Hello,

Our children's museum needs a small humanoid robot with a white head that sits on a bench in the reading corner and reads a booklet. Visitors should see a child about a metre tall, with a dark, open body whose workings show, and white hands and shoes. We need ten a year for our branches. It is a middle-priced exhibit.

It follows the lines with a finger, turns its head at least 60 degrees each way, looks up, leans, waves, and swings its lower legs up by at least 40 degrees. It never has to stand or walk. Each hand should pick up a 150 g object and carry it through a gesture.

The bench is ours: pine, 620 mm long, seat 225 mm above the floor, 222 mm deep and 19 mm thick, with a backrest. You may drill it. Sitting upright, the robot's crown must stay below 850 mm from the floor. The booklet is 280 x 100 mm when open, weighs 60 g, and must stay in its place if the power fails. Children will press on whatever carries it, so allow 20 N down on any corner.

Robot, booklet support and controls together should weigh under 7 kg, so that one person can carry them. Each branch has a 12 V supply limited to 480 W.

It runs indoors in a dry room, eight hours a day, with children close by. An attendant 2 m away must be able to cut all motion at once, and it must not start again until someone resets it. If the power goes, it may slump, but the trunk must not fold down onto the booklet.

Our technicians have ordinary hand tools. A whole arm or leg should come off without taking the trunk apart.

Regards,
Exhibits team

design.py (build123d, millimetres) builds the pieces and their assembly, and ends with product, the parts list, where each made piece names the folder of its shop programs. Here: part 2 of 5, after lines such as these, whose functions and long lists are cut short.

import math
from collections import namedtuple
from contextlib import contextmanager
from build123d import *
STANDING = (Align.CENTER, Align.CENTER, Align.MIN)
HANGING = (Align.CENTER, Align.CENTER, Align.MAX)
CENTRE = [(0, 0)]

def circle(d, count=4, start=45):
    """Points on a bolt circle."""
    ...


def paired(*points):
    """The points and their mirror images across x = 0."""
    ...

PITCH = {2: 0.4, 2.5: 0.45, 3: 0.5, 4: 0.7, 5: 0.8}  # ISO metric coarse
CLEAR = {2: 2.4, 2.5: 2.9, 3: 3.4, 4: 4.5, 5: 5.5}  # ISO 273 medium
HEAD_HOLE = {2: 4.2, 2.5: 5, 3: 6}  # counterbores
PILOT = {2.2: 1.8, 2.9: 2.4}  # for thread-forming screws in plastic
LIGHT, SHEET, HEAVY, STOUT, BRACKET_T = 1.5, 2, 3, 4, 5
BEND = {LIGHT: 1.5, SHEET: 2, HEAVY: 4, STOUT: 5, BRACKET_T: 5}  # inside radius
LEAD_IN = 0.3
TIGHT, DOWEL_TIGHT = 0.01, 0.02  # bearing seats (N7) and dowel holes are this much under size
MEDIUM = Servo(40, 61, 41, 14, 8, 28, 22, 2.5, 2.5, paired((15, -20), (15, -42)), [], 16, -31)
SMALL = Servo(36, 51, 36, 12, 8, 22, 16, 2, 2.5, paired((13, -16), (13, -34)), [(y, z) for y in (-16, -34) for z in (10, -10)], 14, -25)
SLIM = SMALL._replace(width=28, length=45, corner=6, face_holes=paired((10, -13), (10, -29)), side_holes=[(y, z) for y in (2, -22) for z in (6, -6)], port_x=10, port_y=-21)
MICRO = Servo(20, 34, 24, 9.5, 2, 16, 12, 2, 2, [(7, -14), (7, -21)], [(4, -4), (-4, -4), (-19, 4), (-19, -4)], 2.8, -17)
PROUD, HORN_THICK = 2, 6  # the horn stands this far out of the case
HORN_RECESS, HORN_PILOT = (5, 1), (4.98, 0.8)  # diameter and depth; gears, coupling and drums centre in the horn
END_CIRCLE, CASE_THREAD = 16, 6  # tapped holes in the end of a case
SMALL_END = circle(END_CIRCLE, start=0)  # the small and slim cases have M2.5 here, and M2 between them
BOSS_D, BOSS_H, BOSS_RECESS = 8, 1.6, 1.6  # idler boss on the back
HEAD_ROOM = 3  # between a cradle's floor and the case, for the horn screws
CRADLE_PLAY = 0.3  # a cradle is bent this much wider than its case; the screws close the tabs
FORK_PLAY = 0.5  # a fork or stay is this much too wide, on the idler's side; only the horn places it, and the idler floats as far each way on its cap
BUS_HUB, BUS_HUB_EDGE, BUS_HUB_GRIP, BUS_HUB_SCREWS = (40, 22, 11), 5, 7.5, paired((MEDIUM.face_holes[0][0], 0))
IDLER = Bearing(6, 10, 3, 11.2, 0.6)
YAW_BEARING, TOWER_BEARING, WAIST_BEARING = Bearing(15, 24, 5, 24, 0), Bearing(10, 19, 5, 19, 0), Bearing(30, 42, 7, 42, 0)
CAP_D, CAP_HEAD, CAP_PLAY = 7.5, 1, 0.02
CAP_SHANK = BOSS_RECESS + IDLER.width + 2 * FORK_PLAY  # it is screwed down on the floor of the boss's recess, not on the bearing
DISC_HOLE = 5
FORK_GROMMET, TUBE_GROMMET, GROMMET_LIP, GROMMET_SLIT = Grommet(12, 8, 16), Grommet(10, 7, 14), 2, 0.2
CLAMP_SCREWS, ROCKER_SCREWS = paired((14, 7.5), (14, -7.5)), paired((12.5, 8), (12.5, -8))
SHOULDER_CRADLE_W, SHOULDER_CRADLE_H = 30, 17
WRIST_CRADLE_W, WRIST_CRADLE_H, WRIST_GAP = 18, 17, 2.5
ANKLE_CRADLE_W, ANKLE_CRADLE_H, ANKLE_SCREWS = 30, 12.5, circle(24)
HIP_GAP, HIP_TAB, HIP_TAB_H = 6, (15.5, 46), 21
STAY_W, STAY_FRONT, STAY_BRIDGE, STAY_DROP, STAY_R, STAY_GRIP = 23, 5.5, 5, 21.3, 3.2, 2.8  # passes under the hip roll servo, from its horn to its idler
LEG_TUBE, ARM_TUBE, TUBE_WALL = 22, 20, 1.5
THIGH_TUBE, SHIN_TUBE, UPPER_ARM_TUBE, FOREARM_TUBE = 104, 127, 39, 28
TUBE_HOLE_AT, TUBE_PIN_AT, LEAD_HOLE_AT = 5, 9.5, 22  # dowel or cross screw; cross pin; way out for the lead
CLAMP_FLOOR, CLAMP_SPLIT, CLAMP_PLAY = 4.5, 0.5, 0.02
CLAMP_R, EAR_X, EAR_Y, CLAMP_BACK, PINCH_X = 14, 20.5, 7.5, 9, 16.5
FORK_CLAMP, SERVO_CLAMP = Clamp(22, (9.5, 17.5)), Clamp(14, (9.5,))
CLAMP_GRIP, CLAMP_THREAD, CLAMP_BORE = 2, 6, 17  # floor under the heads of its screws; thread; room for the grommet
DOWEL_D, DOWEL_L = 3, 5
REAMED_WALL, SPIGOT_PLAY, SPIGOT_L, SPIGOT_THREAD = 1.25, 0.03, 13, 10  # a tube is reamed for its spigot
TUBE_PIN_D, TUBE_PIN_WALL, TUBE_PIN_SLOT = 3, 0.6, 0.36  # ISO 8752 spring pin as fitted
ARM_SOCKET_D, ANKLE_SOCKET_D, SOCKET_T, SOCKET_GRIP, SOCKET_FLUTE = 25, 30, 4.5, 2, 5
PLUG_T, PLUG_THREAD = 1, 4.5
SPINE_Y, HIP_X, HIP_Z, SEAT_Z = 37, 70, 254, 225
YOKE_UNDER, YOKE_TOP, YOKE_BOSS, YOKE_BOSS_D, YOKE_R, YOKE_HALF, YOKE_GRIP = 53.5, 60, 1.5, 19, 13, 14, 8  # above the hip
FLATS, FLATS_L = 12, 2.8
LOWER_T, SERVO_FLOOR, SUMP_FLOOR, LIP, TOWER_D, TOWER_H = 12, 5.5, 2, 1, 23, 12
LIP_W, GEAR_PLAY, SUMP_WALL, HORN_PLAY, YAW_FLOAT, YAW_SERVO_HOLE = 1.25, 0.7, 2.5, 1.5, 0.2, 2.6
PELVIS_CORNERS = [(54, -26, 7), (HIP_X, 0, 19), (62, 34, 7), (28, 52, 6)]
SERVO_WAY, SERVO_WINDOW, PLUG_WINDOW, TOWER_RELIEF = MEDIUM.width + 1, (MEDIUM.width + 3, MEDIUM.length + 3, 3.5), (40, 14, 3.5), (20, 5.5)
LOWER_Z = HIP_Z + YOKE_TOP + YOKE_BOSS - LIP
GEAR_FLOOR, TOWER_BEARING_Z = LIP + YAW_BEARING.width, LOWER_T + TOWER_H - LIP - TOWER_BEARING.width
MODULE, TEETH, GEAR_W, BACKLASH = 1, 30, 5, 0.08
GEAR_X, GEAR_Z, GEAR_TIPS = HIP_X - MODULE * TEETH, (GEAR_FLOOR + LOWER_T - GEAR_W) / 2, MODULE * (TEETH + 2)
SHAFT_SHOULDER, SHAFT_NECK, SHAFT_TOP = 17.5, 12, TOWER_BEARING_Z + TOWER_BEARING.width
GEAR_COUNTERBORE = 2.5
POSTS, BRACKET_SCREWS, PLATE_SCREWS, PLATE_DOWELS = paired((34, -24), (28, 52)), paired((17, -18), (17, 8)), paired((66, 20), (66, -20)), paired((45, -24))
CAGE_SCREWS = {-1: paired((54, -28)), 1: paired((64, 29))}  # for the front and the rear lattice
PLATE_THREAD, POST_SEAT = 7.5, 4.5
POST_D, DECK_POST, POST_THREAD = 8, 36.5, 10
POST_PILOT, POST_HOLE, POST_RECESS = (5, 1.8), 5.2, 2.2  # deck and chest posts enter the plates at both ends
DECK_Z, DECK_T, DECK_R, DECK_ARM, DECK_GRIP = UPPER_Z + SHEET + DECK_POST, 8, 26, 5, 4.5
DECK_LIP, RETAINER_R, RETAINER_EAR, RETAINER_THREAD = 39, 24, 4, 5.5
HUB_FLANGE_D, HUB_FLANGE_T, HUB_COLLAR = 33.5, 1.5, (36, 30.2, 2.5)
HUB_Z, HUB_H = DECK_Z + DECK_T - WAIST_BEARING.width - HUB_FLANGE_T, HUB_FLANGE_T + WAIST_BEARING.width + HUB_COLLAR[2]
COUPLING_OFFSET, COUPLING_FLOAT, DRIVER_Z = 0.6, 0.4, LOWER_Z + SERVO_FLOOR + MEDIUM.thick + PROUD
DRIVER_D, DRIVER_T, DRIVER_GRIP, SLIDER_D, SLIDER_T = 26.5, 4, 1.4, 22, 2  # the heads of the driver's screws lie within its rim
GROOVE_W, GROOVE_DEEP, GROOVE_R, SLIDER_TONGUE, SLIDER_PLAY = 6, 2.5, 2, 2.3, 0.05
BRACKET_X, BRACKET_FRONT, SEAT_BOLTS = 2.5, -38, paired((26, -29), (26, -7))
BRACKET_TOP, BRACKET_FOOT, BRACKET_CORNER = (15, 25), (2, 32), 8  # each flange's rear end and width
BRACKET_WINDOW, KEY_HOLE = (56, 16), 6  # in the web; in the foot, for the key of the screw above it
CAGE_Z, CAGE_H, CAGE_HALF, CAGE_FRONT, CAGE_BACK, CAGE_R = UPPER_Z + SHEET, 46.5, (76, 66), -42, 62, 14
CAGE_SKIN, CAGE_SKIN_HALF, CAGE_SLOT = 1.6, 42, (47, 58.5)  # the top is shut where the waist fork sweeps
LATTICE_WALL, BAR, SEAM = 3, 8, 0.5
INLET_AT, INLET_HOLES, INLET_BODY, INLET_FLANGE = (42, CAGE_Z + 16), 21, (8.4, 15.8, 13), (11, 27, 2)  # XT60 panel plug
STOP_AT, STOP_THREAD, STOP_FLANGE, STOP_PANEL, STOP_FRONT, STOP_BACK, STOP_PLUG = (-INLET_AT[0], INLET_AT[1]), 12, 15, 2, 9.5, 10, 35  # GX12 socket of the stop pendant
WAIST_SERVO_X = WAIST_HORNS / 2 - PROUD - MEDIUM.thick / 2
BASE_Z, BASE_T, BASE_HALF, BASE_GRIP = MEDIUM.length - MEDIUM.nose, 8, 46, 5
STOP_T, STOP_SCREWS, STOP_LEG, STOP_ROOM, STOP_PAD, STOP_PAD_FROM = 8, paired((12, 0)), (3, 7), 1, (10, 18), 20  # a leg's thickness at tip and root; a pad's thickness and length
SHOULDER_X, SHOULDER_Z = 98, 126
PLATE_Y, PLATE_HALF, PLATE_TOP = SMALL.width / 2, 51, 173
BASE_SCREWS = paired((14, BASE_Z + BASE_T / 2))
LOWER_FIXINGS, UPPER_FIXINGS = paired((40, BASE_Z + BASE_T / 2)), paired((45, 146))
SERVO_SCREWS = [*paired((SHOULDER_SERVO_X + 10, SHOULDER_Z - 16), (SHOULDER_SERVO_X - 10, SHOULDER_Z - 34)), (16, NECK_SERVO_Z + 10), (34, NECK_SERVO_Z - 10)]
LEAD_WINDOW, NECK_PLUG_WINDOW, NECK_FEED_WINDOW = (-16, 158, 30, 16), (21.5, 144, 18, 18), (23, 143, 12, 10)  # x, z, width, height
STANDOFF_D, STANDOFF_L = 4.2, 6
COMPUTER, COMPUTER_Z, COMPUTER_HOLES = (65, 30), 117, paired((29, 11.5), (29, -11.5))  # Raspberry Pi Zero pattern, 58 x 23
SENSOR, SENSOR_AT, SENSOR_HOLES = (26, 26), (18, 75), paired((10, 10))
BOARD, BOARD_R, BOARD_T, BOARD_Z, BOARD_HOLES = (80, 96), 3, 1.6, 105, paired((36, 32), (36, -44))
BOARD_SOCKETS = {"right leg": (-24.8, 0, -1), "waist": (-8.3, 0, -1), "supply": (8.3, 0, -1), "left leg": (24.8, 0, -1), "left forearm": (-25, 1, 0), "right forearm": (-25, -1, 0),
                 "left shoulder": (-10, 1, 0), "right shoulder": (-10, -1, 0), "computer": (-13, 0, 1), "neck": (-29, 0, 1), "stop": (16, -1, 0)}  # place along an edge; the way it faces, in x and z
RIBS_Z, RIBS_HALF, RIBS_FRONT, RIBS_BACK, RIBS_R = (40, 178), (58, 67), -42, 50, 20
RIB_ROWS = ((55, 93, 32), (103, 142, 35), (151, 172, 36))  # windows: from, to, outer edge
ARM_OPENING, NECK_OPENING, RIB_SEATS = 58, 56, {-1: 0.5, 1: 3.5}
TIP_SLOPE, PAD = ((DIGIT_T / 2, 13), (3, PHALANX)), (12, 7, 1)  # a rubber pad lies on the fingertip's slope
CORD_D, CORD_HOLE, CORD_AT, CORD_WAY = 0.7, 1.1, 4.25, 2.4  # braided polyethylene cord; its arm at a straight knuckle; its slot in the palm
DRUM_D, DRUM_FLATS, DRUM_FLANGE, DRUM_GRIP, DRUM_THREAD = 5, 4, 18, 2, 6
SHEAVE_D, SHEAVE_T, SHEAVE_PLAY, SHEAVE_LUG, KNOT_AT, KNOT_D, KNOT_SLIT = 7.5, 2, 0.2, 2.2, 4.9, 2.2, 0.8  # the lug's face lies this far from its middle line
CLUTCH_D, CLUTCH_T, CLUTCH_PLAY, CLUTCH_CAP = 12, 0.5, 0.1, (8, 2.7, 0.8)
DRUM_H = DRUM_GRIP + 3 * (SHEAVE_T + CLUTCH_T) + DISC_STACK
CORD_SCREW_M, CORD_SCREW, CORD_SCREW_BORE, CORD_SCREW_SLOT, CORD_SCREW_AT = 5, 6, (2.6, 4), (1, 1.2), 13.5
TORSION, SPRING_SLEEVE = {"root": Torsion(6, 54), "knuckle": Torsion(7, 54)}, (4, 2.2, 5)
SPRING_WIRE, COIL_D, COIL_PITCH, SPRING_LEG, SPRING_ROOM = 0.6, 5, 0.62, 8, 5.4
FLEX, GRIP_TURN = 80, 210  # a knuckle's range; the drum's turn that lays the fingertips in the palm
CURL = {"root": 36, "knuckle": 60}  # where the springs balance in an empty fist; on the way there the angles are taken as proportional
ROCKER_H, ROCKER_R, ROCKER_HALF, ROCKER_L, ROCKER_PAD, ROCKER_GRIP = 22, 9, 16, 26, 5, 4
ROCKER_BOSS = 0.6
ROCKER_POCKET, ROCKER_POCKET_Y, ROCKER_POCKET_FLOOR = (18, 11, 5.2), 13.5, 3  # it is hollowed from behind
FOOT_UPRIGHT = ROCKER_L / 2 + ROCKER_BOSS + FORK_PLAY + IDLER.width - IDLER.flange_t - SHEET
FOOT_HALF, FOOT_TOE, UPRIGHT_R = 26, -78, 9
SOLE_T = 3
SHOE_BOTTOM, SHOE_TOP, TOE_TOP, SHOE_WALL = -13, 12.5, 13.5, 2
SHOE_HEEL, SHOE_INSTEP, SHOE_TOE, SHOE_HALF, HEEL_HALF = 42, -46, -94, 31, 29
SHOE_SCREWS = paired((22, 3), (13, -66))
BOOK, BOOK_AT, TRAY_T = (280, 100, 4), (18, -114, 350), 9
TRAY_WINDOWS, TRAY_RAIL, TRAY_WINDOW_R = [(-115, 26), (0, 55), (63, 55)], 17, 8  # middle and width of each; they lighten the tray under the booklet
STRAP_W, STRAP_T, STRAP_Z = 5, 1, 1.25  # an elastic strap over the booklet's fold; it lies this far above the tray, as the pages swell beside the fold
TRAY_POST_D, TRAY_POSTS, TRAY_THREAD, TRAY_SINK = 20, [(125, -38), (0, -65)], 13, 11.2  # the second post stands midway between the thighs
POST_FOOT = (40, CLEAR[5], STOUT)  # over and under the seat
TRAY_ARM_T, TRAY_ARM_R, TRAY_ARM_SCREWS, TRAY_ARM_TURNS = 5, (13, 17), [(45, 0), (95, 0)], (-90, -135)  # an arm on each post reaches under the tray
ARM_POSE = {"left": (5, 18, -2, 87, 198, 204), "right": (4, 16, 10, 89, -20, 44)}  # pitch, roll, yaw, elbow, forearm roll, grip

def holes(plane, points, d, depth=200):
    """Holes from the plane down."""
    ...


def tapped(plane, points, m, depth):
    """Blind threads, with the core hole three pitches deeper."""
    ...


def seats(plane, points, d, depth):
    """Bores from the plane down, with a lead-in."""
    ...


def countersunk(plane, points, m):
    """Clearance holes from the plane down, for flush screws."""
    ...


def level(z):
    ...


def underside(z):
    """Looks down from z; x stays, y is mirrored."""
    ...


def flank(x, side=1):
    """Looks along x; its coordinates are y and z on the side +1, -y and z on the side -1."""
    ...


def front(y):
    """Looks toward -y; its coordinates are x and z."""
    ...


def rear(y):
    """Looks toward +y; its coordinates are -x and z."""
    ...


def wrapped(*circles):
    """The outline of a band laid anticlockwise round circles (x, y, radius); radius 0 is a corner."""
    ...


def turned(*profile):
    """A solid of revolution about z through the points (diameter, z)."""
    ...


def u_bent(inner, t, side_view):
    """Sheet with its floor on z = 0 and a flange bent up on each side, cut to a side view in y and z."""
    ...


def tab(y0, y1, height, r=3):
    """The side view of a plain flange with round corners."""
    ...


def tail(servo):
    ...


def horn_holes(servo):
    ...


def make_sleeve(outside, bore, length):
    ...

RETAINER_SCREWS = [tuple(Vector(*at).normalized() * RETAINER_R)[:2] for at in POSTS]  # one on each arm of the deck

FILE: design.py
def retainer_outline(room=0):
    front_left, front_right, rear_left, rear_right = [(x, y, RETAINER_EAR + room) for x, y in RETAINER_SCREWS]
    ring = (0, 0, RETAINER_R + room)
    return wrapped(ring, front_left, ring, rear_left, rear_right, ring, front_right)


def make_bearing_retainer():
    with BuildPart() as retainer:
        extrude(retainer_outline(), amount=LIGHT)
        holes(level(LIGHT), CENTRE, DECK_LIP)
        countersunk(level(LIGHT), RETAINER_SCREWS, 2)
    return retainer.part


def make_hub_collar():
    return make_sleeve(*HUB_COLLAR)


CORD_R = (SHEAVE_D + CORD_D) / 2
KNOT_LEAD = math.degrees(math.acos(CORD_R / KNOT_AT))  # from the knot to where the cord meets its sheave


def make_cord_sheave():
    """Its lug lies along x. The cord is laid into the slit, and the washers shut its knot in."""
    with BuildPart() as sheave:
        with BuildSketch():
            add(wrapped((0, 0, SHEAVE_D / 2), (DRUM_FLANGE / 2 - SHEAVE_LUG, 0, SHEAVE_LUG)))
            with Locations((0, SHEAVE_LUG)):
                Rectangle(DRUM_FLANGE, SHEAVE_D, align=(Align.MIN, Align.MIN), mode=Mode.SUBTRACT)
            Circle(SHEAVE_D / 2)
            Circle((DRUM_D + SHEAVE_PLAY) / 2, mode=Mode.SUBTRACT)
            with Locations((KNOT_AT, 0)):
                Circle(KNOT_D / 2, mode=Mode.SUBTRACT)
            with Locations(Location((KNOT_AT, 0, 0), KNOT_LEAD) * Pos(-CORD_D / 2, 0)):
                Rectangle(KNOT_SLIT, SHEAVE_D, align=(Align.MIN, Align.MIN), mode=Mode.SUBTRACT)
        extrude(amount=SHEAVE_T)
    return sheave.part


def make_clutch_washer():
    with BuildPart() as washer:
        Cylinder(CLUTCH_D / 2, CLUTCH_T, align=STANDING)
        with BuildSketch():
            Circle((DRUM_D + CLUTCH_PLAY) / 2)
            Rectangle(CLUTCH_D, DRUM_FLATS + CLUTCH_PLAY, mode=Mode.INTERSECT)
        extrude(amount=CLUTCH_T, mode=Mode.SUBTRACT)
    return washer.part


def make_horn_disc():
    with BuildPart() as disc:
        Cylinder(SMALL.horn / 2 + 0.5, LIGHT, align=STANDING)
        holes(level(LIGHT), horn_holes(SMALL), CLEAR[2])
        holes(level(LIGHT), CENTRE, DISC_HOLE)
    return disc.part


SHOULDER_TAB_HOLES = [(z, SHEET + HEAD_ROOM + tail(SMALL) + y) for y, z in SMALL.side_holes[2:]]
ANKLE_TAB_HOLES = [(x, SHEET + HEAD_ROOM + tail(SLIM) + y) for x, y in SLIM.face_holes[2:]]
WRIST_TAB_HOLES = [(y, LIGHT + WRIST_GAP + MICRO.thick / 2 + z) for y, z in MICRO.side_holes[:2]]
HIP_TAB_HOLES = [(-y, STOUT + HIP_GAP + MEDIUM.width / 2 - x) for x, y in MEDIUM.face_holes[::2]]


def cradle(case, t, side_view, floor_holes, floor_m, tab_holes, m):
    """Its floor is screwed to a horn or a socket, its tabs to the next servo."""
    with BuildPart() as piece:
        add(u_bent(case + CRADLE_PLAY, t, side_view))
        holes(level(t), floor_holes, CLEAR[floor_m], t)
        holes(flank(case), tab_holes, CLEAR[m])
    return piece.part


def make_shoulder_cradle():
    return cradle(SMALL.width, SHEET, tab(-SHOULDER_CRADLE_W / 2, SHOULDER_CRADLE_W / 2, SHOULDER_CRADLE_H), circle(SMALL.circle), SMALL.horn_m, SHOULDER_TAB_HOLES, SMALL.case_m)


def make_ankle_cradle():
    return cradle(SLIM.thick, SHEET, tab(-ANKLE_CRADLE_W / 2, ANKLE_CRADLE_W / 2, ANKLE_CRADLE_H), ANKLE_SCREWS, 2.5, ANKLE_TAB_HOLES, SLIM.case_m)


def make_wrist_cradle():
    return cradle(MICRO.width, LIGHT, tab(-WRIST_CRADLE_W / 2, WRIST_CRADLE_W / 2, WRIST_CRADLE_H), circle(MICRO.circle), MICRO.horn_m, WRIST_TAB_HOLES, MICRO.case_m)


def make_hip_cradle():
    r = (MEDIUM.thick + CRADLE_PLAY) / 2 - BEND[STOUT]
    with BuildPart() as piece:
        add(cradle(MEDIUM.thick, STOUT, tab(*HIP_TAB, HIP_TAB_H), circle(MEDIUM.circle), MEDIUM.horn_m, HIP_TAB_HOLES, MEDIUM.case_m))
        extrude(wrapped((0, 0, r), (r, HIP_TAB[0], 0), (-r, HIP_TAB[0], 0)), amount=STOUT)
        holes(level(STOUT), circle(MEDIUM.circle), CLEAR[MEDIUM.horn_m], STOUT)
    return piece.part


BRACKET_SPAN = LOWER_Z - SEAT_Z - 2 * BRACKET_T
BRACKET_TOP_HOLES, BRACKET_FOOT_HOLES = ([(y, x - BRACKET_X) for x, y in points if x > 0] for points in (BRACKET_SCREWS, SEAT_BOLTS))


def make_left_seat_bracket():
    """The web lies on z = 0; the flange at -x carries the pelvis, the one at +x stands on the seat."""
    outside, web = BRACKET_SPAN / 2 + BRACKET_T, BRACKET_SPAN / 2 - BEND[BRACKET_T]
    with BuildPart() as bracket:
        for side, (end, width) in ((-1, BRACKET_TOP), (1, BRACKET_FOOT)):
            with BuildPart():
                add(u_bent(BRACKET_SPAN, BRACKET_T, tab(BRACKET_FRONT, end, width, BRACKET_CORNER)))
                split(bisect_by=flank(web, side))
        extrude(wrapped((-web, BRACKET_FRONT, 0), (web, BRACKET_FRONT, 0), (web, BRACKET_FOOT[0], 0), (-web, BRACKET_TOP[0], 0)), amount=BRACKET_T)
        with BuildSketch():
            with Locations((0, (BRACKET_FRONT + BRACKET_FOOT[0]) / 2)):
                SlotOverall(*BRACKET_WINDOW)
        extrude(amount=BRACKET_T, mode=Mode.SUBTRACT)
        holes(flank(outside, -1), [(-y, z) for y, z in BRACKET_TOP_HOLES], CLEAR[4], BRACKET_T)
        holes(flank(outside), BRACKET_TOP_HOLES[:1], KEY_HOLE, BRACKET_T)
        holes(flank(outside), BRACKET_FOOT_HOLES, 5, BRACKET_T)
    return bracket.part


def make_right_seat_bracket():
    with BuildPart() as bracket:
        add(mirror(make_left_seat_bracket(), Plane.YZ, mode=Mode.PRIVATE))
    return bracket.part


FRONT_STANDOFFS = [(x, COMPUTER_Z + z) for x, z in COMPUTER_HOLES] + [(SENSOR_AT[0] + x, SENSOR_AT[1] + z) for x, z in SENSOR_HOLES]
REAR_STANDOFFS = [(x, BOARD_Z + z) for x, z in BOARD_HOLES]


def chest_plate(standoffs, windows):
    """Its y is the chest's z."""
    with BuildPart() as plate:
        right = [(BASE_HALF - 3, BASE_Z + 3, 3), (PLATE_HALF - 10, SHOULDER_Z - 26, 10), (PLATE_HALF - 18, PLATE_TOP - 18, 18)]
        extrude(wrapped(*right, *[(-x, y, r) for x, y, r in right[::-1]]), amount=SHEET)
        holes(level(SHEET), BASE_SCREWS + LOWER_FIXINGS, CLEAR[3])
        holes(level(SHEET), UPPER_FIXINGS, POST_HOLE)
        holes(level(SHEET), SERVO_SCREWS, CLEAR[2.5])
        holes(level(SHEET), standoffs, STANDOFF_D)
        with BuildSketch():
            for x, y, w, h in windows:
                with Locations((x, y)):
                    RectangleRounded(w, h, 3)
        extrude(amount=SHEET, mode=Mode.SUBTRACT)
    return plate.part


def make_front_plate():
    return chest_plate(FRONT_STANDOFFS, [(-19, 73, 30, 24), (0, 113, 26, 38), (20, 66, 22, 12), LEAD_WINDOW, NECK_PLUG_WINDOW])


def make_rear_plate():
    return chest_plate(REAR_STANDOFFS, [(0, 70, 56, 28), (0, 114, 30, 44), LEAD_WINDOW, NECK_FEED_WINDOW])


FOOT_SERVO_Y = -ROCKER_L / 2 - PROUD - MICRO.thick / 2
FOOT_SERVO_SCREWS = [(-y, FOOT_SERVO_Y + z) for y, z in MICRO.side_holes[::2] + MICRO.side_holes[3:]]
FOOT_PLATE_Z = -MICRO.width / 2 - SHEET


def make_foot_plate():
    """The upright at the heel holds the idler of the ankle roll."""
    axis, bend_from = -FOOT_PLATE_Z, FOOT_UPRIGHT - BEND[SHEET]
    with BuildPart() as plate:
        right = [(8, FOOT_TOE + 14, 14), (FOOT_HALF - 8, SHOE_INSTEP, 8), (FOOT_HALF - 3, bend_from - 5, 3)]
        extrude(wrapped(*right, *[(-x, y, r) for x, y, r in right[::-1]]), amount=SHEET)
        with BuildPart(mode=Mode.PRIVATE) as upright:
            add(u_bent(2 * FOOT_UPRIGHT, SHEET, wrapped((-UPRIGHT_R, 0, 0), (UPRIGHT_R, 0, 0), (0, axis, UPRIGHT_R))), rotation=(0, 0, 90))
            split(bisect_by=rear(0))
        add(upright.part)
        seats(rear(FOOT_UPRIGHT + SHEET), [(0, axis)], IDLER.outer - TIGHT, SHEET)
        holes(level(SHEET), FOOT_SERVO_SCREWS + SHOE_SCREWS, CLEAR[2])
    return plate.part


def shoe_outline(inset=0):
    heel, toe = 20, SHOE_TOE + SHOE_HALF
    return wrapped((0, toe, SHOE_HALF - inset), (HEEL_HALF - heel, SHOE_HEEL - heel, heel - inset), (heel - HEEL_HALF, SHOE_HEEL - heel, heel - inset))


TRAY_POST = BOOK_AT[2] - TRAY_T - TRAY_ARM_T - POST_FOOT[2] - SEAT_Z
TRAY_ARMS = [Location((*at, BOOK_AT[2] - TRAY_T - TRAY_ARM_T), turn) for at, turn in zip(TRAY_POSTS, TRAY_ARM_TURNS)]
TRAY_HOLES = [tuple((arm * Pos(*at)).position - BOOK_AT)[:2] for arm in TRAY_ARMS for at in TRAY_ARM_SCREWS]


def make_post_foot():
    return make_sleeve(*POST_FOOT)


def make_tray_arm():
    with BuildPart() as arm:
        extrude(wrapped((0, 0, TRAY_ARM_R[0]), (*TRAY_ARM_SCREWS[-1], TRAY_ARM_R[1])), amount=TRAY_ARM_T)
        with Locations(level(TRAY_ARM_T)):
            CounterSinkHole(CLEAR[5] / 2, TRAY_SINK / 2, counter_sink_angle=90)
        holes(level(TRAY_ARM_T), TRAY_ARM_SCREWS, 5)
    return arm.part


def make_book_tray():
    with BuildPart() as tray:
        with BuildSketch():
            RectangleRounded(BOOK[0] + 2, BOOK[1] + 2, 4)
            for x, width in TRAY_WINDOWS:
                with Locations((x, 0)):
                    RectangleRounded(width, BOOK[1] - 2 * TRAY_RAIL, TRAY_WINDOW_R, mode=Mode.SUBTRACT)
        extrude(amount=TRAY_T)
        with Locations(level(TRAY_T)), Locations(*TRAY_HOLES):
            CounterSinkHole(CLEAR[5] / 2, TRAY_SINK / 2, counter_sink_angle=90)
    return tray.part


def make_book_strap():
    """As it is tied round the tray and the booklet's fold; z = 0 is the tray's top."""
    half = BOOK[1] / 2 + 1
    corners = [(-half, -TRAY_T), (half, -TRAY_T), (half, STRAP_Z), (-half, STRAP_Z)]
    with BuildPart() as strap:
        extrude(Plane.YZ * wrapped(*[(y, z, STRAP_T) for y, z in corners]), amount=STRAP_W / 2, both=True)
        extrude(Plane.YZ * wrapped(*[(y, z, 0) for y, z in corners]), amount=STRAP_W, both=True, mode=Mode.SUBTRACT)
    return strap.part


def make_sole():
    with BuildPart() as sole:
        extrude(shoe_outline(SHOE_WALL + 0.3), amount=SOLE_T)
        holes(level(SOLE_T), FOOT_SERVO_SCREWS + SHOE_SCREWS, 5)
    return sole.part


def make_finger_pad():
    with BuildPart() as pad:
        with BuildSketch():
            RectangleRounded(*PAD[:2], 2)
        extrude(amount=PAD[2])
    return pad.part


# ---------------------------------------------------------------- springs

def knuckle_angle(hand, kind):
    return ARM_POSE[hand][-1] * CURL[kind] / GRIP_TURN


def coil(hand, kind):
    wound = 360 * TORSION[kind].turns + knuckle_angle(hand, kind)
    return wound, COIL_PITCH * wound / 360


def spring_legs(hand, kind):
    """Frames at the roots of both legs, with z along them."""
    half = coil(hand, kind)[1] / 2
    return Location((half, -COIL_D / 2, 0), (180, 0, 0)), Rot(-knuckle_angle(hand, kind), 0, 0) * Pos(-half, -COIL_D / 2, 0)


def torsion_spring(hand, kind):
    length = coil(hand, kind)[1] + COIL_PITCH
    with BuildPart() as spring:
        with Locations(Plane.YZ):
            Cylinder((COIL_D + COIL_PITCH) / 2, length)
            Cylinder((COIL_D - COIL_PITCH) / 2, length, mode=Mode.SUBTRACT)
        with Locations(*spring_legs(hand, kind)):
            Cylinder(SPRING_WIRE / 2, SPRING_LEG, align=STANDING)
    return spring.part


# ---------------------------------------------------------------- turned pieces

IDLER_CAP = [(CLEAR[3], 0), (CAP_D - 2 * LEAD_IN, 0), (CAP_D, -LEAD_IN), (CAP_D, -CAP_HEAD), (IDLER.bore - CAP_PLAY, -CAP_HEAD),
             (IDLER.bore - CAP_PLAY, LEAD_IN - CAP_HEAD - CAP_SHANK), (IDLER.bore - CAP_PLAY - 2 * LEAD_IN, -CAP_HEAD - CAP_SHANK), (CLEAR[3], -CAP_HEAD - CAP_SHANK)]


def make_idler_cap():
    return turned(*IDLER_CAP)


def post(length, d=POST_D, m=3, thread=POST_THREAD, pilot=POST_PILOT):
    """Its shoulders are length apart."""
    out = pilot[1] if pilot else 0
    with BuildPart() as piece:
        Cylinder(d / 2, length, align=STANDING)
        if pilot:
            with Locations((0, 0, length / 2)):
                Cylinder(pilot[0] / 2, length + 2 * out)
        chamfer(piece.edges().group_by(Axis.Z)[0] + piece.edges().group_by(Axis.Z)[-1], LEAD_IN)
        tapped(level(length + out), CENTRE, m, thread)
        tapped(underside(-out), CENTRE, m, thread)
    return piece.part


def make_tray_post():
    return post(TRAY_POST, TRAY_POST_D, 5, TRAY_THREAD, None)


def make_deck_post():
    return post(DECK_POST)


def make_chest_post():
    return post(2 * PLATE_Y)


HORN_SPIGOT = [(0, -HORN_PILOT[1]), (HORN_PILOT[0] - 0.4, -HORN_PILOT[1]), (HORN_PILOT[0], 0.2 - HORN_PILOT[1]), (HORN_PILOT[0], 0)]  # under a face at z = 0
HUB_SEAT = WAIST_BEARING.bore + 0.01  # k5
HUB_CUP, HUB_CUP_DEEP = DRIVER_D + 2 * COUPLING_OFFSET, DRIVER_Z + DRIVER_T + SLIDER_T + COUPLING_FLOAT - HUB_Z
HUB_GROOVE = (GROOVE_W, HUB_CUP - 0.8, GROOVE_R)
HUB_PROFILE = [(HUB_SEAT - 1, HUB_H), (HUB_SEAT, HUB_H - 0.5), (HUB_SEAT, HUB_FLANGE_T), (HUB_FLANGE_D, HUB_FLANGE_T), (HUB_FLANGE_D, 0)]


def make_waist_hub():
    """It is pressed into the bearing from below, and covers the coupling like a cup."""
    with BuildPart() as hub:
        add(turned((0, HUB_H), *HUB_PROFILE, (0, 0)))
        seats(underside(0), CENTRE, HUB_CUP, HUB_CUP_DEEP)
        with BuildSketch(level(HUB_CUP_DEEP)):
            RectangleRounded(*HUB_GROOVE)
        extrude(amount=GROOVE_DEEP, mode=Mode.SUBTRACT)
        holes(level(HUB_H), circle(MEDIUM.circle), 3, HUB_H - HUB_CUP_DEEP)
    return hub.part


def make_coupling_driver():
    with BuildPart() as driver:
        add(turned(*HORN_SPIGOT, (DRIVER_D, 0), (DRIVER_D, DRIVER_T - LEAD_IN), (DRIVER_D - 2 * LEAD_IN, DRIVER_T), (0, DRIVER_T)))
        with Locations(level(DRIVER_T)):
            Box(DRIVER_D + 2, GROOVE_W, GROOVE_DEEP, align=HANGING, mode=Mode.SUBTRACT)
        holes(level(DRIVER_T), circle(MEDIUM.circle), HEAD_HOLE[2.5], DRIVER_T - DRIVER_GRIP)
        holes(level(DRIVER_T), circle(MEDIUM.circle), CLEAR[2.5])
    return driver.part


def make_coupling_slider():
    """Its lower tongue runs along x in the driver, its upper one along y in the hub; both are greased."""
    width = GROOVE_W - SLIDER_PLAY
    with BuildPart() as slider:
        Cylinder(SLIDER_D / 2, SLIDER_T, align=STANDING)
        for z, turn, amount in ((0, 0, -SLIDER_TONGUE), (SLIDER_T, 90, SLIDER_TONGUE)):
            with BuildSketch(level(z)):
                Circle(SLIDER_D / 2)
                Rectangle(SLIDER_D + 2, width, rotation=turn, mode=Mode.INTERSECT)
            extrude(amount=amount)
    return slider.part


DRUM_FLATS_FROM = DRUM_GRIP + SHEAVE_T / 2


def make_drum():
    """The clutch is stacked on its stem, whose flats turn the washers."""
    with BuildPart() as drum:
        add(turned(*HORN_SPIGOT, (DRUM_FLANGE, 0), (DRUM_FLANGE, DRUM_GRIP), (DRUM_D, DRUM_GRIP), (DRUM_D, DRUM_H), (0, DRUM_H)))
        with Locations((0, 0, DRUM_FLATS_FROM)), GridLocations(0, DRUM_FLATS + 2, 1, 2):
            Box(DRUM_D, 2, DRUM_H, align=STANDING, mode=Mode.SUBTRACT)
        countersunk(level(DRUM_GRIP), circle(MICRO.circle), 2)
        tapped(level(DRUM_H), CENTRE, 2.5, DRUM_THREAD)
    return drum.part


CORD_SCREW_POINT = 0.5


def make_cord_screw():
    """Its slotted end is at z = 0."""
    with BuildPart() as screw:
        Cylinder(CORD_SCREW_M / 2, CORD_SCREW, align=HANGING)
        chamfer(screw.edges().filter_by(GeomType.CIRCLE), CORD_SCREW_POINT)
        holes(level(0), CENTRE, *CORD_SCREW_BORE)
        seats(underside(-CORD_SCREW), CENTRE, CORD_HOLE, CORD_SCREW)
        Box(CORD_SCREW_M, *CORD_SCREW_SLOT, align=HANGING, mode=Mode.SUBTRACT)
    return screw.part


def gear_outline():
    """Involute teeth, 20 degrees, with one tooth on +x."""
    pitch_r = MODULE * TEETH / 2
    base, root, tip = pitch_r * math.cos(math.radians(20)), pitch_r - 1.25 * MODULE, pitch_r + MODULE
    involute = lambda r: math.tan(math.acos(min(base / r, 1))) - math.acos(min(base / r, 1))
    half = lambda r: (math.pi * MODULE / 2 - BACKLASH) / (2 * pitch_r) + involute(pitch_r) - involute(r)
    at = lambda r, k, side: (r * math.cos(math.tau * k / TEETH + side * half(r)), r * math.sin(math.tau * k / TEETH + side * half(r)))
    with BuildSketch() as outline:
        with BuildLine():
            for k in range(TEETH):
                ThreePointArc(at(root, k, -1), at(pitch_r, k, -1), at(tip, k, -1))
                Line(at(tip, k, -1), at(tip, k, 1))
                ThreePointArc(at(tip, k, 1), at(pitch_r, k, 1), at(root, k, 1))
                Line(at(root, k, 1), at(root, k + 1, -1))
        make_face()
    return outline.sketch


JOURNAL, TOWER_JOURNAL = YAW_BEARING.bore - 0.01, TOWER_BEARING.bore - 0.01
SHAFT_END, FLATS_END, NECK_END = LIP - FLATS_L, LIP + 0.2, TOWER_BEARING_Z - YAW_FLOAT


def make_yaw_shaft():
    """The yoke clamps the lower bearing against its shoulder; it floats in the upper one."""
    with BuildPart() as shaft:
        add(turned((0, SHAFT_END), (JOURNAL - 2 * LEAD_IN, SHAFT_END), (JOURNAL, SHAFT_END + LEAD_IN), (JOURNAL, GEAR_FLOOR), (SHAFT_SHOULDER, GEAR_FLOOR), (SHAFT_SHOULDER, GEAR_Z),
                   (SHAFT_NECK, GEAR_Z), (SHAFT_NECK, NECK_END), (TOWER_JOURNAL, NECK_END), (TOWER_JOURNAL, SHAFT_TOP - LEAD_IN), (TOWER_JOURNAL - 2 * LEAD_IN, SHAFT_TOP), (0, SHAFT_TOP)))
        extrude(level(GEAR_Z) * gear_outline(), amount=GEAR_W)
        with Locations((0, 0, FLATS_END)), GridLocations(0, FLATS + 4, 1, 2):
            Box(JOURNAL, 4, 10, align=HANGING, mode=Mode.SUBTRACT)
        holes(level(SHAFT_TOP), CENTRE, CLEAR[4])
    return shaft.part


GEAR_HUB = [*((d, LOWER_T - z) for d, z in HORN_SPIGOT), (SMALL.horn - 1, LOWER_T), (SMALL.horn - 1, GEAR_Z + GEAR_W)]


def make_yaw_gear():
    with BuildPart() as gear:
        extrude(level(GEAR_Z) * gear_outline(), amount=GEAR_W)
        add(turned((0, GEAR_Z + GEAR_W), *GEAR_HUB[::-1]))
        holes(level(LOWER_T), circle(SMALL.circle), CLEAR[2])
        holes(underside(GEAR_Z), circle(SMALL.circle), HEAD_HOLE[2], GEAR_COUNTERBORE)
    return gear.part


def spigot_d(tube_d):
    return tube_d - 2 * REAMED_WALL - SPIGOT_PLAY


def spigot(tube_d, flange_d, flange_t):
    """A flange on z = 0 with a spigot for a tube. A cross pin takes the torque, and a screw draws the tube against the spigot."""
    d, top = spigot_d(tube_d), flange_t + SPIGOT_L
    with BuildPart() as piece:
        add(turned((0, 0), (flange_d, 0), (flange_d, flange_t), (d, flange_t), (d, top - 0.5), (d - 1, top), (0, top)))
        holes(flank(d / 2), [(0, flange_t + TUBE_HOLE_AT)], 3, SPIGOT_THREAD)
        holes(flank(d / 2), [(0, flange_t + TUBE_HOLE_AT)], 3 - PITCH[3])
        holes(rear(d / 2), [(0, flange_t + TUBE_PIN_AT)], TUBE_PIN_D)
    return piece.part


def make_arm_socket():
    """It is screwed to a horn, or to the end of a case."""
    with BuildPart() as socket:
        add(spigot(ARM_TUBE, ARM_SOCKET_D, SOCKET_T))
        holes(level(SOCKET_T + SPIGOT_L), circle(SMALL.circle), SOCKET_FLUTE, SOCKET_T + SPIGOT_L - SOCKET_GRIP)
        holes(level(SOCKET_GRIP), circle(SMALL.circle), CLEAR[2])
    return socket.part


def make_ankle_socket():
    with BuildPart() as socket:
        add(spigot(LEG_TUBE, ANKLE_SOCKET_D, SOCKET_T))
        holes(level(SOCKET_T), ANKLE_SCREWS, 2.5)
    return socket.part


def make_arm_plug():
    with BuildPart() as plug:
        add(spigot(ARM_TUBE, ARM_TUBE, PLUG_T))
        tapped(underside(0), circle(MICRO.circle), 2, PLUG_THREAD)
    return plug.part


# ---------------------------------------------------------------- tubes

def tube_holes(d, length):
    """Height and diameter of the holes in the wall at +y."""
    ends = [(z, 3.2) for z in (TUBE_HOLE_AT, length - TUBE_HOLE_AT)]
    return ends + [(length - LEAD_HOLE_AT, TUBE_GROMMET.hole)] * (d == LEG_TUBE)


def tube_pins(length, spigots):
    return [(0, length - TUBE_PIN_AT), (0, TUBE_PIN_AT)][:spigots]


def reamed_length(length, spigots):
    return SPIGOT_L + 1 if spigots == 1 else length


def tube(d, length, spigots):
    """It has a spigot in neither end, in the far one, or in both."""
    with BuildPart() as piece:
        with BuildSketch():
            Circle(d / 2)
            Circle(d / 2 - TUBE_WALL, mode=Mode.SUBTRACT)
        extrude(amount=length)
        for z, hole in tube_holes(d, length):
            holes(rear(d / 2), [(0, z)], hole, d / 2)
        if spigots:
            holes(level(length), CENTRE, d - 2 * REAMED_WALL, reamed_length(length, spigots))
            holes(flank(d / 2), tube_pins(length, spigots), TUBE_PIN_D)
    return piece.part


def make_thigh_tube():
    return tube(LEG_TUBE, THIGH_TUBE, 0)


def make_shin_tube():
    return tube(LEG_TUBE, SHIN_TUBE, 1)


def make_upper_arm_tube():
    return tube(ARM_TUBE, UPPER_ARM_TUBE, 2)


def make_forearm_tube():
    return tube(ARM_TUBE, FOREARM_TUBE, 2)


# ---------------------------------------------------------------- milled pieces

def pinch_points(c):
    return paired(*[(PINCH_X, z) for z in c.pinches])

def clamp(c):
    """A floor with the rear half of the tube's seat."""
    with BuildPart() as body:
        with BuildSketch() as outline:
            Polygon(*[(sx * x, sy * y) for sx, sy in ((1, 1), (-1, 1), (-1, -1), (1, -1)) for x, y in [(EAR_X, EAR_Y), (CLAMP_BACK, CLAMP_R)][::sx * sy]], align=None)
            fillet(outline.vertices(), 2)
        extrude(amount=c.height)
        with BuildSketch(level(CLAMP_FLOOR)):
            Circle((LEG_TUBE + CLAMP_PLAY) / 2)
            with Locations((0, CLAMP_SPLIT)):
                Rectangle(3 * EAR_X, 2 * CLAMP_R, align=(Align.CENTER, Align.MAX))
        extrude(amount=c.height, mode=Mode.SUBTRACT)
        holes(front(CLAMP_SPLIT), pinch_points(c), 3)
        holes(front(0), [(0, CLAMP_FLOOR + TUBE_HOLE_AT)], DOWEL_D - DOWEL_TIGHT)
    return body.part


def make_fork_clamp():
    with BuildPart() as body:
        add(clamp(FORK_CLAMP))
        tapped(underside(0), CLAMP_SCREWS, 3, CLAMP_THREAD)
        holes(level(CLAMP_FLOOR), CENTRE, CLAMP_BORE)
    return body.part


def make_servo_clamp():
    with BuildPart() as body:
        add(clamp(SERVO_CLAMP))
        holes(level(CLAMP_FLOOR), SMALL_END, HEAD_HOLE[2.5], CLAMP_FLOOR - CLAMP_GRIP)
        holes(level(CLAMP_FLOOR), SMALL_END, CLEAR[2.5])
    return body.part


CAP_Z = CLAMP_FLOOR + 0.5


def clamp_cap(c):
    with BuildPart() as cap:
        with BuildSketch(level(CAP_Z)) as outline:
            Circle(CLAMP_R)
            RectangleRounded(2 * EAR_X, 2 * EAR_Y, 2)
            fillet([v for v in outline.vertices() if abs(math.hypot(v.X, v.Y) - CLAMP_R) < 0.01 and abs(v.Y) > 1], 3.1)
            Circle((LEG_TUBE + CLAMP_PLAY) / 2, mode=Mode.SUBTRACT)
            with Locations((0, -CLAMP_SPLIT)):
                Rectangle(3 * EAR_X, 2 * CLAMP_R, align=(Align.CENTER, Align.MIN), mode=Mode.SUBTRACT)
        extrude(amount=c.height - CAP_Z)
        holes(front(-CLAMP_R), pinch_points(c), CLEAR[3])
    return cap.part


def make_fork_clamp_cap():
    return clamp_cap(FORK_CLAMP)


def make_servo_clamp_cap():
    return clamp_cap(SERVO_CLAMP)


ROLL_HORN_Y = MEDIUM.width / 2 + HIP_GAP + STOUT
ROLL_SERVO_Y = ROLL_HORN_Y + PROUD + MEDIUM.thick / 2
YOKE_SCREWS = [(x, ROLL_SERVO_Y + y) for x, y in circle(END_CIRCLE)]
YOKE_POCKET = (FLATS + 0.04, YAW_BEARING.bore + 0.4, 1.5, 3)  # width, diameter, corner, depth
YOKE_PAD_Y = ROLL_SERVO_Y - 16


def make_hip_yoke():
    top = YOKE_TOP + YOKE_BOSS
    with BuildPart() as yoke:
        outline = wrapped((0, 0, YOKE_R), (YOKE_HALF - 4, YOKE_PAD_Y, 4), (YOKE_HALF - 4, ROLL_SERVO_Y + 8, 4), (4 - YOKE_HALF, ROLL_SERVO_Y + 8, 4), (4 - YOKE_HALF, YOKE_PAD_Y, 4))
        extrude(level(tail(MEDIUM)) * outline, amount=YOKE_TOP - tail(MEDIUM))
        with Locations((0, YOKE_PAD_Y, YOKE_UNDER)):
            Box(40, 60, 20, align=(Align.CENTER, Align.MAX, Align.MAX), mode=Mode.SUBTRACT)  # the pitch servo swings here
        with Locations((0, 0, top)):
            Cylinder(YOKE_BOSS_D / 2, YOKE_BOSS, align=HANGING)
        with BuildSketch(level(top)) as pocket:
            Circle(YOKE_POCKET[1] / 2)
            Rectangle(YOKE_BOSS_D, YOKE_POCKET[0], mode=Mode.INTERSECT)
            fillet([v for v in pocket.vertices() if abs(v.Y) > 1], YOKE_POCKET[2])
        extrude(amount=-YOKE_POCKET[3], mode=Mode.SUBTRACT)
        holes(level(top), CENTRE, 4)
        holes(level(YOKE_TOP), YOKE_SCREWS, HEAD_HOLE[2.5], YOKE_TOP - tail(MEDIUM) - YOKE_GRIP)
        holes(level(YOKE_TOP), YOKE_SCREWS, CLEAR[2.5])
    return yoke.part


# The stay's x runs back along the roll axis from the hip cradle's floor, and its y is up
STAY_IDLER = STOUT + MEDIUM.thick + 2 * PROUD + FORK_PLAY
STAY_FACE, STAY_BACK = flank(STAY_FRONT, -1), flank(STAY_IDLER + SHEET)


def make_hip_stay():
    with BuildPart() as stay:
        with BuildSketch() as side_view:
            with Locations((-STAY_FRONT, STAY_W / 2)):
                Rectangle(STAY_FRONT + STAY_IDLER + SHEET, STAY_W / 2 + STAY_DROP + STAY_BRIDGE, align=(Align.MIN, Align.MAX))
            with Locations((0, STAY_W / 2)):
                Rectangle(STAY_IDLER, STAY_W / 2 + STAY_DROP, align=(Align.MIN, Align.MAX), mode=Mode.SUBTRACT)
            fillet([v for v in side_view.vertices() if v.Y < 0], STAY_R)
        extrude(amount=STAY_W / 2, both=True)
        holes(STAY_FACE, circle(MEDIUM.circle), HEAD_HOLE[2.5], STAY_FRONT - STAY_GRIP)
        holes(STAY_FACE, circle(MEDIUM.circle), CLEAR[2.5], STAY_FRONT)
        seats(STAY_BACK, CENTRE, IDLER.outer - TIGHT, SHEET)
    return stay.part


HIP_AXES = paired((HIP_X, 0))
WAIST_SERVO_SCREWS = [(x, -y) for x, y in MEDIUM.face_holes]
YAW_SERVO_SCREWS = [(s * GEAR_X + x, -y) for s in (1, -1) for x, y in SMALL.face_holes]
RIM_SCREWS = PLATE_SCREWS + CAGE_SCREWS[1] + CAGE_SCREWS[-1]


def pelvis_outline():
    return wrapped(*PELVIS_CORNERS, *[(-x, y, r) for x, y, r in PELVIS_CORNERS[::-1]])


def gear_room(side, inset=0):
    """For a servo's gear and the heads of its screws."""
    half, corner = GEAR_TIPS / 2 + GEAR_PLAY - inset, 4
    end = tail(SMALL) - inset - corner
    return wrapped((side * GEAR_X, 0, half), (side * GEAR_X + half - corner, end, corner), (side * GEAR_X - half + corner, end, corner))


def make_lower_plate():
    with BuildPart() as plate:
        extrude(pelvis_outline(), amount=LOWER_T)
        with Locations((0, 0, SERVO_FLOOR)):
            Box(SERVO_WAY, 200, LOWER_T, align=STANDING, mode=Mode.SUBTRACT)
        for side in (1, -1):
            extrude(level(GEAR_FLOOR) * gear_room(side), amount=LOWER_T, mode=Mode.SUBTRACT)
            extrude(level(SUMP_FLOOR) * gear_room(side, SUMP_WALL), amount=LOWER_T, mode=Mode.SUBTRACT)
        holes(level(LOWER_T), HIP_AXES, GEAR_TIPS + 2 * GEAR_PLAY, LOWER_T - GEAR_FLOOR)
        seats(level(GEAR_FLOOR), HIP_AXES, YAW_BEARING.outer - TIGHT, YAW_BEARING.width)
        holes(level(LIP), HIP_AXES, YAW_BEARING.outer - 2 * LIP_W)
        with BuildSketch():
            with Locations((0, -MEDIUM.port_y)):
                RectangleRounded(*PLUG_WINDOW)
        extrude(amount=SERVO_FLOOR, mode=Mode.SUBTRACT)
        holes(level(SERVO_FLOOR), CENTRE, BOSS_D + 0.4)
        holes(level(SERVO_FLOOR), WAIST_SERVO_SCREWS, CLEAR[2.5])
        holes(level(SERVO_FLOOR), BRACKET_SCREWS, 4)
        holes(level(LOWER_T), POSTS, CLEAR[3])
        holes(level(POST_SEAT), POSTS, HEAD_HOLE[3])
        holes(level(LOWER_T), PLATE_DOWELS, DOWEL_D - DOWEL_TIGHT)
        tapped(level(LOWER_T), RIM_SCREWS, 3, PLATE_THREAD)
    return plate.part


def make_upper_plate():
    with BuildPart() as plate:
        extrude(pelvis_outline(), amount=SHEET)
        with Locations(*HIP_AXES):
            Cylinder(TOWER_D / 2, TOWER_H, align=STANDING)
        holes(underside(0), HIP_AXES, *TOWER_RELIEF)
        seats(underside(TOWER_RELIEF[1]), HIP_AXES, TOWER_BEARING.outer - TIGHT, TOWER_H - LIP - TOWER_RELIEF[1])
        holes(underside(0), HIP_AXES, TOWER_BEARING.outer - 2 * LIP_W)
        holes(level(SHEET), paired((GEAR_X, 0)), SMALL.horn + HORN_PLAY)
        holes(level(SHEET), YAW_SERVO_SCREWS, YAW_SERVO_HOLE)  # a close fit places the servos, so that the mesh needs no setting
        holes(level(SHEET), RIM_SCREWS, CLEAR[3])
        holes(level(SHEET), POSTS, POST_HOLE)
        holes(level(SHEET), PLATE_DOWELS, DOWEL_D + DOWEL_TIGHT)
        with BuildSketch():
            with Locations((0, MEDIUM.length / 2 - MEDIUM.nose)):
                RectangleRounded(*SERVO_WINDOW)
        extrude(amount=SHEET, mode=Mode.SUBTRACT)
    return plate.part


def make_waist_deck():
    with BuildPart() as deck:
        with BuildSketch() as outline:
            Circle(DECK_R)
            for x, y in POSTS:
                SlotCenterPoint((x / 2, y / 2), (x, y), 2 * DECK_ARM)
            fillet([v for v in outline.vertices() if abs(math.hypot(v.X, v.Y) - DECK_R) < 0.01 and abs(v.Y) > 1], 4)
        extrude(amount=DECK_T)
        seats(level(DECK_T), CENTRE, WAIST_BEARING.outer - TIGHT, WAIST_BEARING.width)
        holes(level(DECK_T), CENTRE, DECK_LIP)
        holes(level(DECK_T), POSTS, HEAD_HOLE[3], DECK_T - DECK_GRIP)
        holes(level(DECK_T), POSTS, CLEAR[3])
        holes(level(POST_RECESS), POSTS, POST_HOLE)
        tapped(level(DECK_T), RETAINER_SCREWS, 2, RETAINER_THREAD)
    return deck.part


BASE_SERVO_SCREWS = [(s * WAIST_SERVO_X + x, y) for s in (1, -1) for x, y in circle(END_CIRCLE)]
BASE_EDGE_HOLES = [(x, BASE_T / 2) for x, _ in BASE_SCREWS + LOWER_FIXINGS]
BASE_THREAD, BASE_STOP_SCREWS = 8, [(0, y) for y, _ in STOP_SCREWS]


def make_chest_base():
    with BuildPart() as base:
        with BuildSketch():
            RectangleRounded(2 * BASE_HALF, 2 * PLATE_Y, 1)
        extrude(amount=BASE_T)
        for points, m in ((BASE_SERVO_SCREWS, 2.5), (BASE_STOP_SCREWS, 3)):
            holes(level(BASE_T), points, HEAD_HOLE[m], BASE_T - BASE_GRIP)
            holes(level(BASE_T), points, CLEAR[m])
        holes(level(BASE_T), BUS_HUB_SCREWS, 2.5)
        for edge in (front(-PLATE_Y), rear(PLATE_Y)):
            tapped(edge, BASE_EDGE_HOLES, 3, BASE_THREAD)
    return base.part


ROCKER_THREAD, ROCKER_PAD_THREAD = 7, 5
ROCKER_PAD_HOLES = [(x, ROCKER_L / 2 + z) for x, z in ROCKER_SCREWS]


def make_ankle_rocker():
    """Its z is the roll axis, with the horn's face at z = 0; the ankle fork stands on the pad at +y."""
    with BuildPart() as rocker:
        extrude(wrapped((0, 0, ROCKER_R), (ROCKER_HALF - 1, ROCKER_H - ROCKER_PAD, 1), (ROCKER_HALF - 1, ROCKER_H - 1, 1), (1 - ROCKER_HALF, ROCKER_H - 1, 1),
                        (1 - ROCKER_HALF, ROCKER_H - ROCKER_PAD, 1)), amount=ROCKER_L)
        with Locations((0, 0, ROCKER_L)):
            Cylinder(CAP_D / 2, ROCKER_BOSS, align=STANDING)
        seats(level(ROCKER_L + ROCKER_BOSS), CENTRE, IDLER.bore, BOSS_RECESS)
        tapped(level(ROCKER_L + ROCKER_BOSS - BOSS_RECESS), CENTRE, 3, ROCKER_THREAD)
        with BuildSketch(level(ROCKER_POCKET_FLOOR)):
            with Locations((0, ROCKER_POCKET_Y)):
                RectangleRounded(*ROCKER_POCKET)
        extrude(amount=ROCKER_L, mode=Mode.SUBTRACT)
        holes(level(ROCKER_L), circle(MICRO.circle), HEAD_HOLE[2], ROCKER_L - ROCKER_GRIP)
        holes(level(ROCKER_L), circle(MICRO.circle), CLEAR[2])
        tapped(rear(ROCKER_H), ROCKER_PAD_HOLES, 2.5, ROCKER_PAD_THREAD)
    return rocker.part


PEG_AT = 4.6  # from the edge: the peg of each arm's socket
BOARD_PEGS = [(-out_x * (BOARD[0] / 2 - PEG_AT), along) for name, (along, out_x, _) in BOARD_SOCKETS.items() if name.endswith(("shoulder", "forearm"))]


def make_power_board():
    with BuildPart() as board:
        with BuildSketch():
            RectangleRounded(*BOARD, BOARD_R)
        extrude(amount=BOARD_T)
        holes(level(BOARD_T), BOARD_HOLES, 2.7)
        holes(level(BOARD_T), BOARD_PEGS, 3)
    return board.part


# ---------------------------------------------------------------- printed pieces: lattices

def rounded_box(halves, heights, y0, y1, r, foot_r, inset=0):
    """A box that tapers between two half widths, with round upright and top edges."""
    with BuildPart() as box:
        with BuildSketch(front(y1 - inset)):
            Polygon((inset - halves[0], heights[0] + inset), (halves[0] - inset, heights[0] + inset), (halves[1] - inset, heights[1] - inset), (inset - halves[1], heights[1] - inset), align=None)
        extrude(amount=y1 - y0 - 2 * inset)
        fillet(box.edges() - box.edges().group_by(Axis.Z)[0], r - inset)
        if foot_r:
            fillet(box.faces().sort_by(Axis.Z)[0].edges(), foot_r - inset)
    return box.part


def windows(plane, depth, *spans, r=2.5):
    """Windows (u0, u1, v0, v1) through what lies within depth behind the plane."""
    with BuildSketch(plane) as openings:
        for u0, u1, v0, v1 in spans:
            with Locations(((u0 + u1) / 2, (v0 + v1) / 2)):
                RectangleRounded(abs(u1 - u0), v1 - v0, r)
    extrude(openings.sketch, amount=-depth, mode=Mode.SUBTRACT)


def both_sides(*spans):
    return [(s * u0, s * u1, v0, v1) for u0, u1, v0, v1 in spans for s in (1, -1)]


def rib_cage(side):
    """The front (-1) or rear (+1) half."""
    face = front(RIBS_FRONT) if side < 0 else rear(RIBS_BACK)
    reach = abs(face.origin.Y) - PLATE_Y - SHEET
    (low0, low1, low_x), (mid0, mid1, mid_x), (top0, top1, top_x) = RIB_ROWS
    with BuildPart() as ribs:
        add(rounded_box(RIBS_HALF, RIBS_Z, RIBS_FRONT, RIBS_BACK, RIBS_R, 8))
        add(rounded_box(RIBS_HALF, RIBS_Z, RIBS_FRONT, RIBS_BACK, RIBS_R, 8, LATTICE_WALL), mode=Mode.SUBTRACT)
        split(bisect_by=rear(SEAM / 2) if side > 0 else front(-SEAM / 2))
        windows(face, 22, *both_sides((BAR / 2, low_x, low0, low1), (BAR / 2, mid_x, mid0, mid1), (BAR / 2, top_x, top0, top1),
                                      (low_x + BAR, 53, low0 + 3, low1), (mid_x + BAR, 56.5, mid0, mid1 - 3)))
        windows(underside(RIBS_Z[0]), 6, (-50, 50, 9 - RIBS_BACK, -9 - RIBS_FRONT), r=11)
        holes(level(RIBS_Z[1]), CENTRE, NECK_OPENING, 6)
        for s in (1, -1):
            holes(flank(RIBS_HALF[1], s), [(0, SHOULDER_Z)], ARM_OPENING, 20)
            windows(flank(RIBS_HALF[1], s), 27, (-16, 16, SHOULDER_Z, RIBS_Z[1] + 5), (-15, 15, low0, low1 - 4))
        with Locations(face.offset(-1)), Locations(*LOWER_FIXINGS, *UPPER_FIXINGS):
            Cylinder(4.5, reach - 1, align=HANGING)
        holes(face, LOWER_FIXINGS + UPPER_FIXINGS, CLEAR[3], reach)
        holes(face, LOWER_FIXINGS + UPPER_FIXINGS, 6.2, RIB_SEATS[side])
    return ribs.part


def make_front_lattice():
    return rib_cage(-1)


def make_rear_lattice():
    return rib_cage(1)


CAGE_LUG, CAGE_LUG_L = 3, {-1: 40, 1: 12}  # the front lugs reach into the corners; a lead passes behind the rear ones


def pelvis_cage(side):
    """The front (-1) or rear (+1) half; each slides off after two screws."""
    top = CAGE_Z + CAGE_H
    inlet = [(-INLET_AT[0], INLET_AT[1] + z) for _, z in circle(INLET_HOLES, 2, 90)]
    with BuildPart() as cage:
        add(rounded_box(CAGE_HALF, (CAGE_Z, top), CAGE_FRONT, CAGE_BACK, CAGE_R, 0))
        with BuildPart(mode=Mode.SUBTRACT):
            add(rounded_box((CAGE_HALF[0] + 0.7, CAGE_HALF[1]), (CAGE_Z - LATTICE_WALL, top), CAGE_FRONT, CAGE_BACK, CAGE_R, 0, LATTICE_WALL))
            for x, y in CAGE_SCREWS[side]:  # leaves the lugs
                with Locations((x + math.copysign(16 - 4.5, x), y + side * (CAGE_LUG_L[side] / 2 - 4.5), CAGE_Z + CAGE_LUG)):
                    Box(32, CAGE_LUG_L[side], 10, align=HANGING, mode=Mode.SUBTRACT)
        split(bisect_by=rear(SEAM / 2) if side > 0 else front(-SEAM / 2))
        windows(level(top - CAGE_SKIN), 12, (-CAGE_SKIN_HALF, CAGE_SKIN_HALF, CAGE_FRONT + 12, CAGE_SLOT[1]), r=4)
        windows(level(top), 12, (-CAGE_SKIN_HALF, CAGE_SKIN_HALF, *CAGE_SLOT), r=4)
        extrude(level(top) * retainer_outline(SEAM), amount=-LATTICE_WALL, mode=Mode.SUBTRACT)
        for s in (1, -1):
            windows(flank(CAGE_HALF[0], s), 13, (-13, 13, CAGE_Z - 5, top - 18))
            windows(flank(CAGE_HALF[0], s), 22, (s * -22, s * 40, top - 10, top + 5))
        holes(level(top), CAGE_SCREWS[side], CLEAR[3])
        holes(level(top), CAGE_SCREWS[side], 7, CAGE_H - CAGE_LUG)
        if side < 0:
            windows(front(CAGE_FRONT), 14, *both_sides((BAR / 2, 50, CAGE_Z + 5, top - 18), (BAR / 2, 46, top - 10, top + 5)))
        else:
            windows(rear(CAGE_BACK), 14, *both_sides((BAR / 2, 30, CAGE_Z + 5, top - 18)))
            with Locations(rear(CAGE_BACK - 1)), Locations((-INLET_AT[0], INLET_AT[1])):
                Box(14, 29, 6, align=HANGING)
            windows(rear(CAGE_BACK), 8, (-INLET_AT[0] - 4.5, 4.5 - INLET_AT[0], INLET_AT[1] - 8.2, INLET_AT[1] + 8.2), r=0.3)
            holes(rear(CAGE_BACK), inlet, PILOT[2.2], 8)
            holes(rear(CAGE_BACK), [(-STOP_AT[0], STOP_AT[1])], STOP_THREAD + 0.3, 8)
            holes(rear(CAGE_BACK - STOP_PANEL), [(-STOP_AT[0], STOP_AT[1])], STOP_FLANGE + 0.6, 8)
    return cage.part


def make_front_pelvis_lattice():
    return pelvis_cage(-1)


def make_rear_pelvis_lattice():
    return pelvis_cage(1)
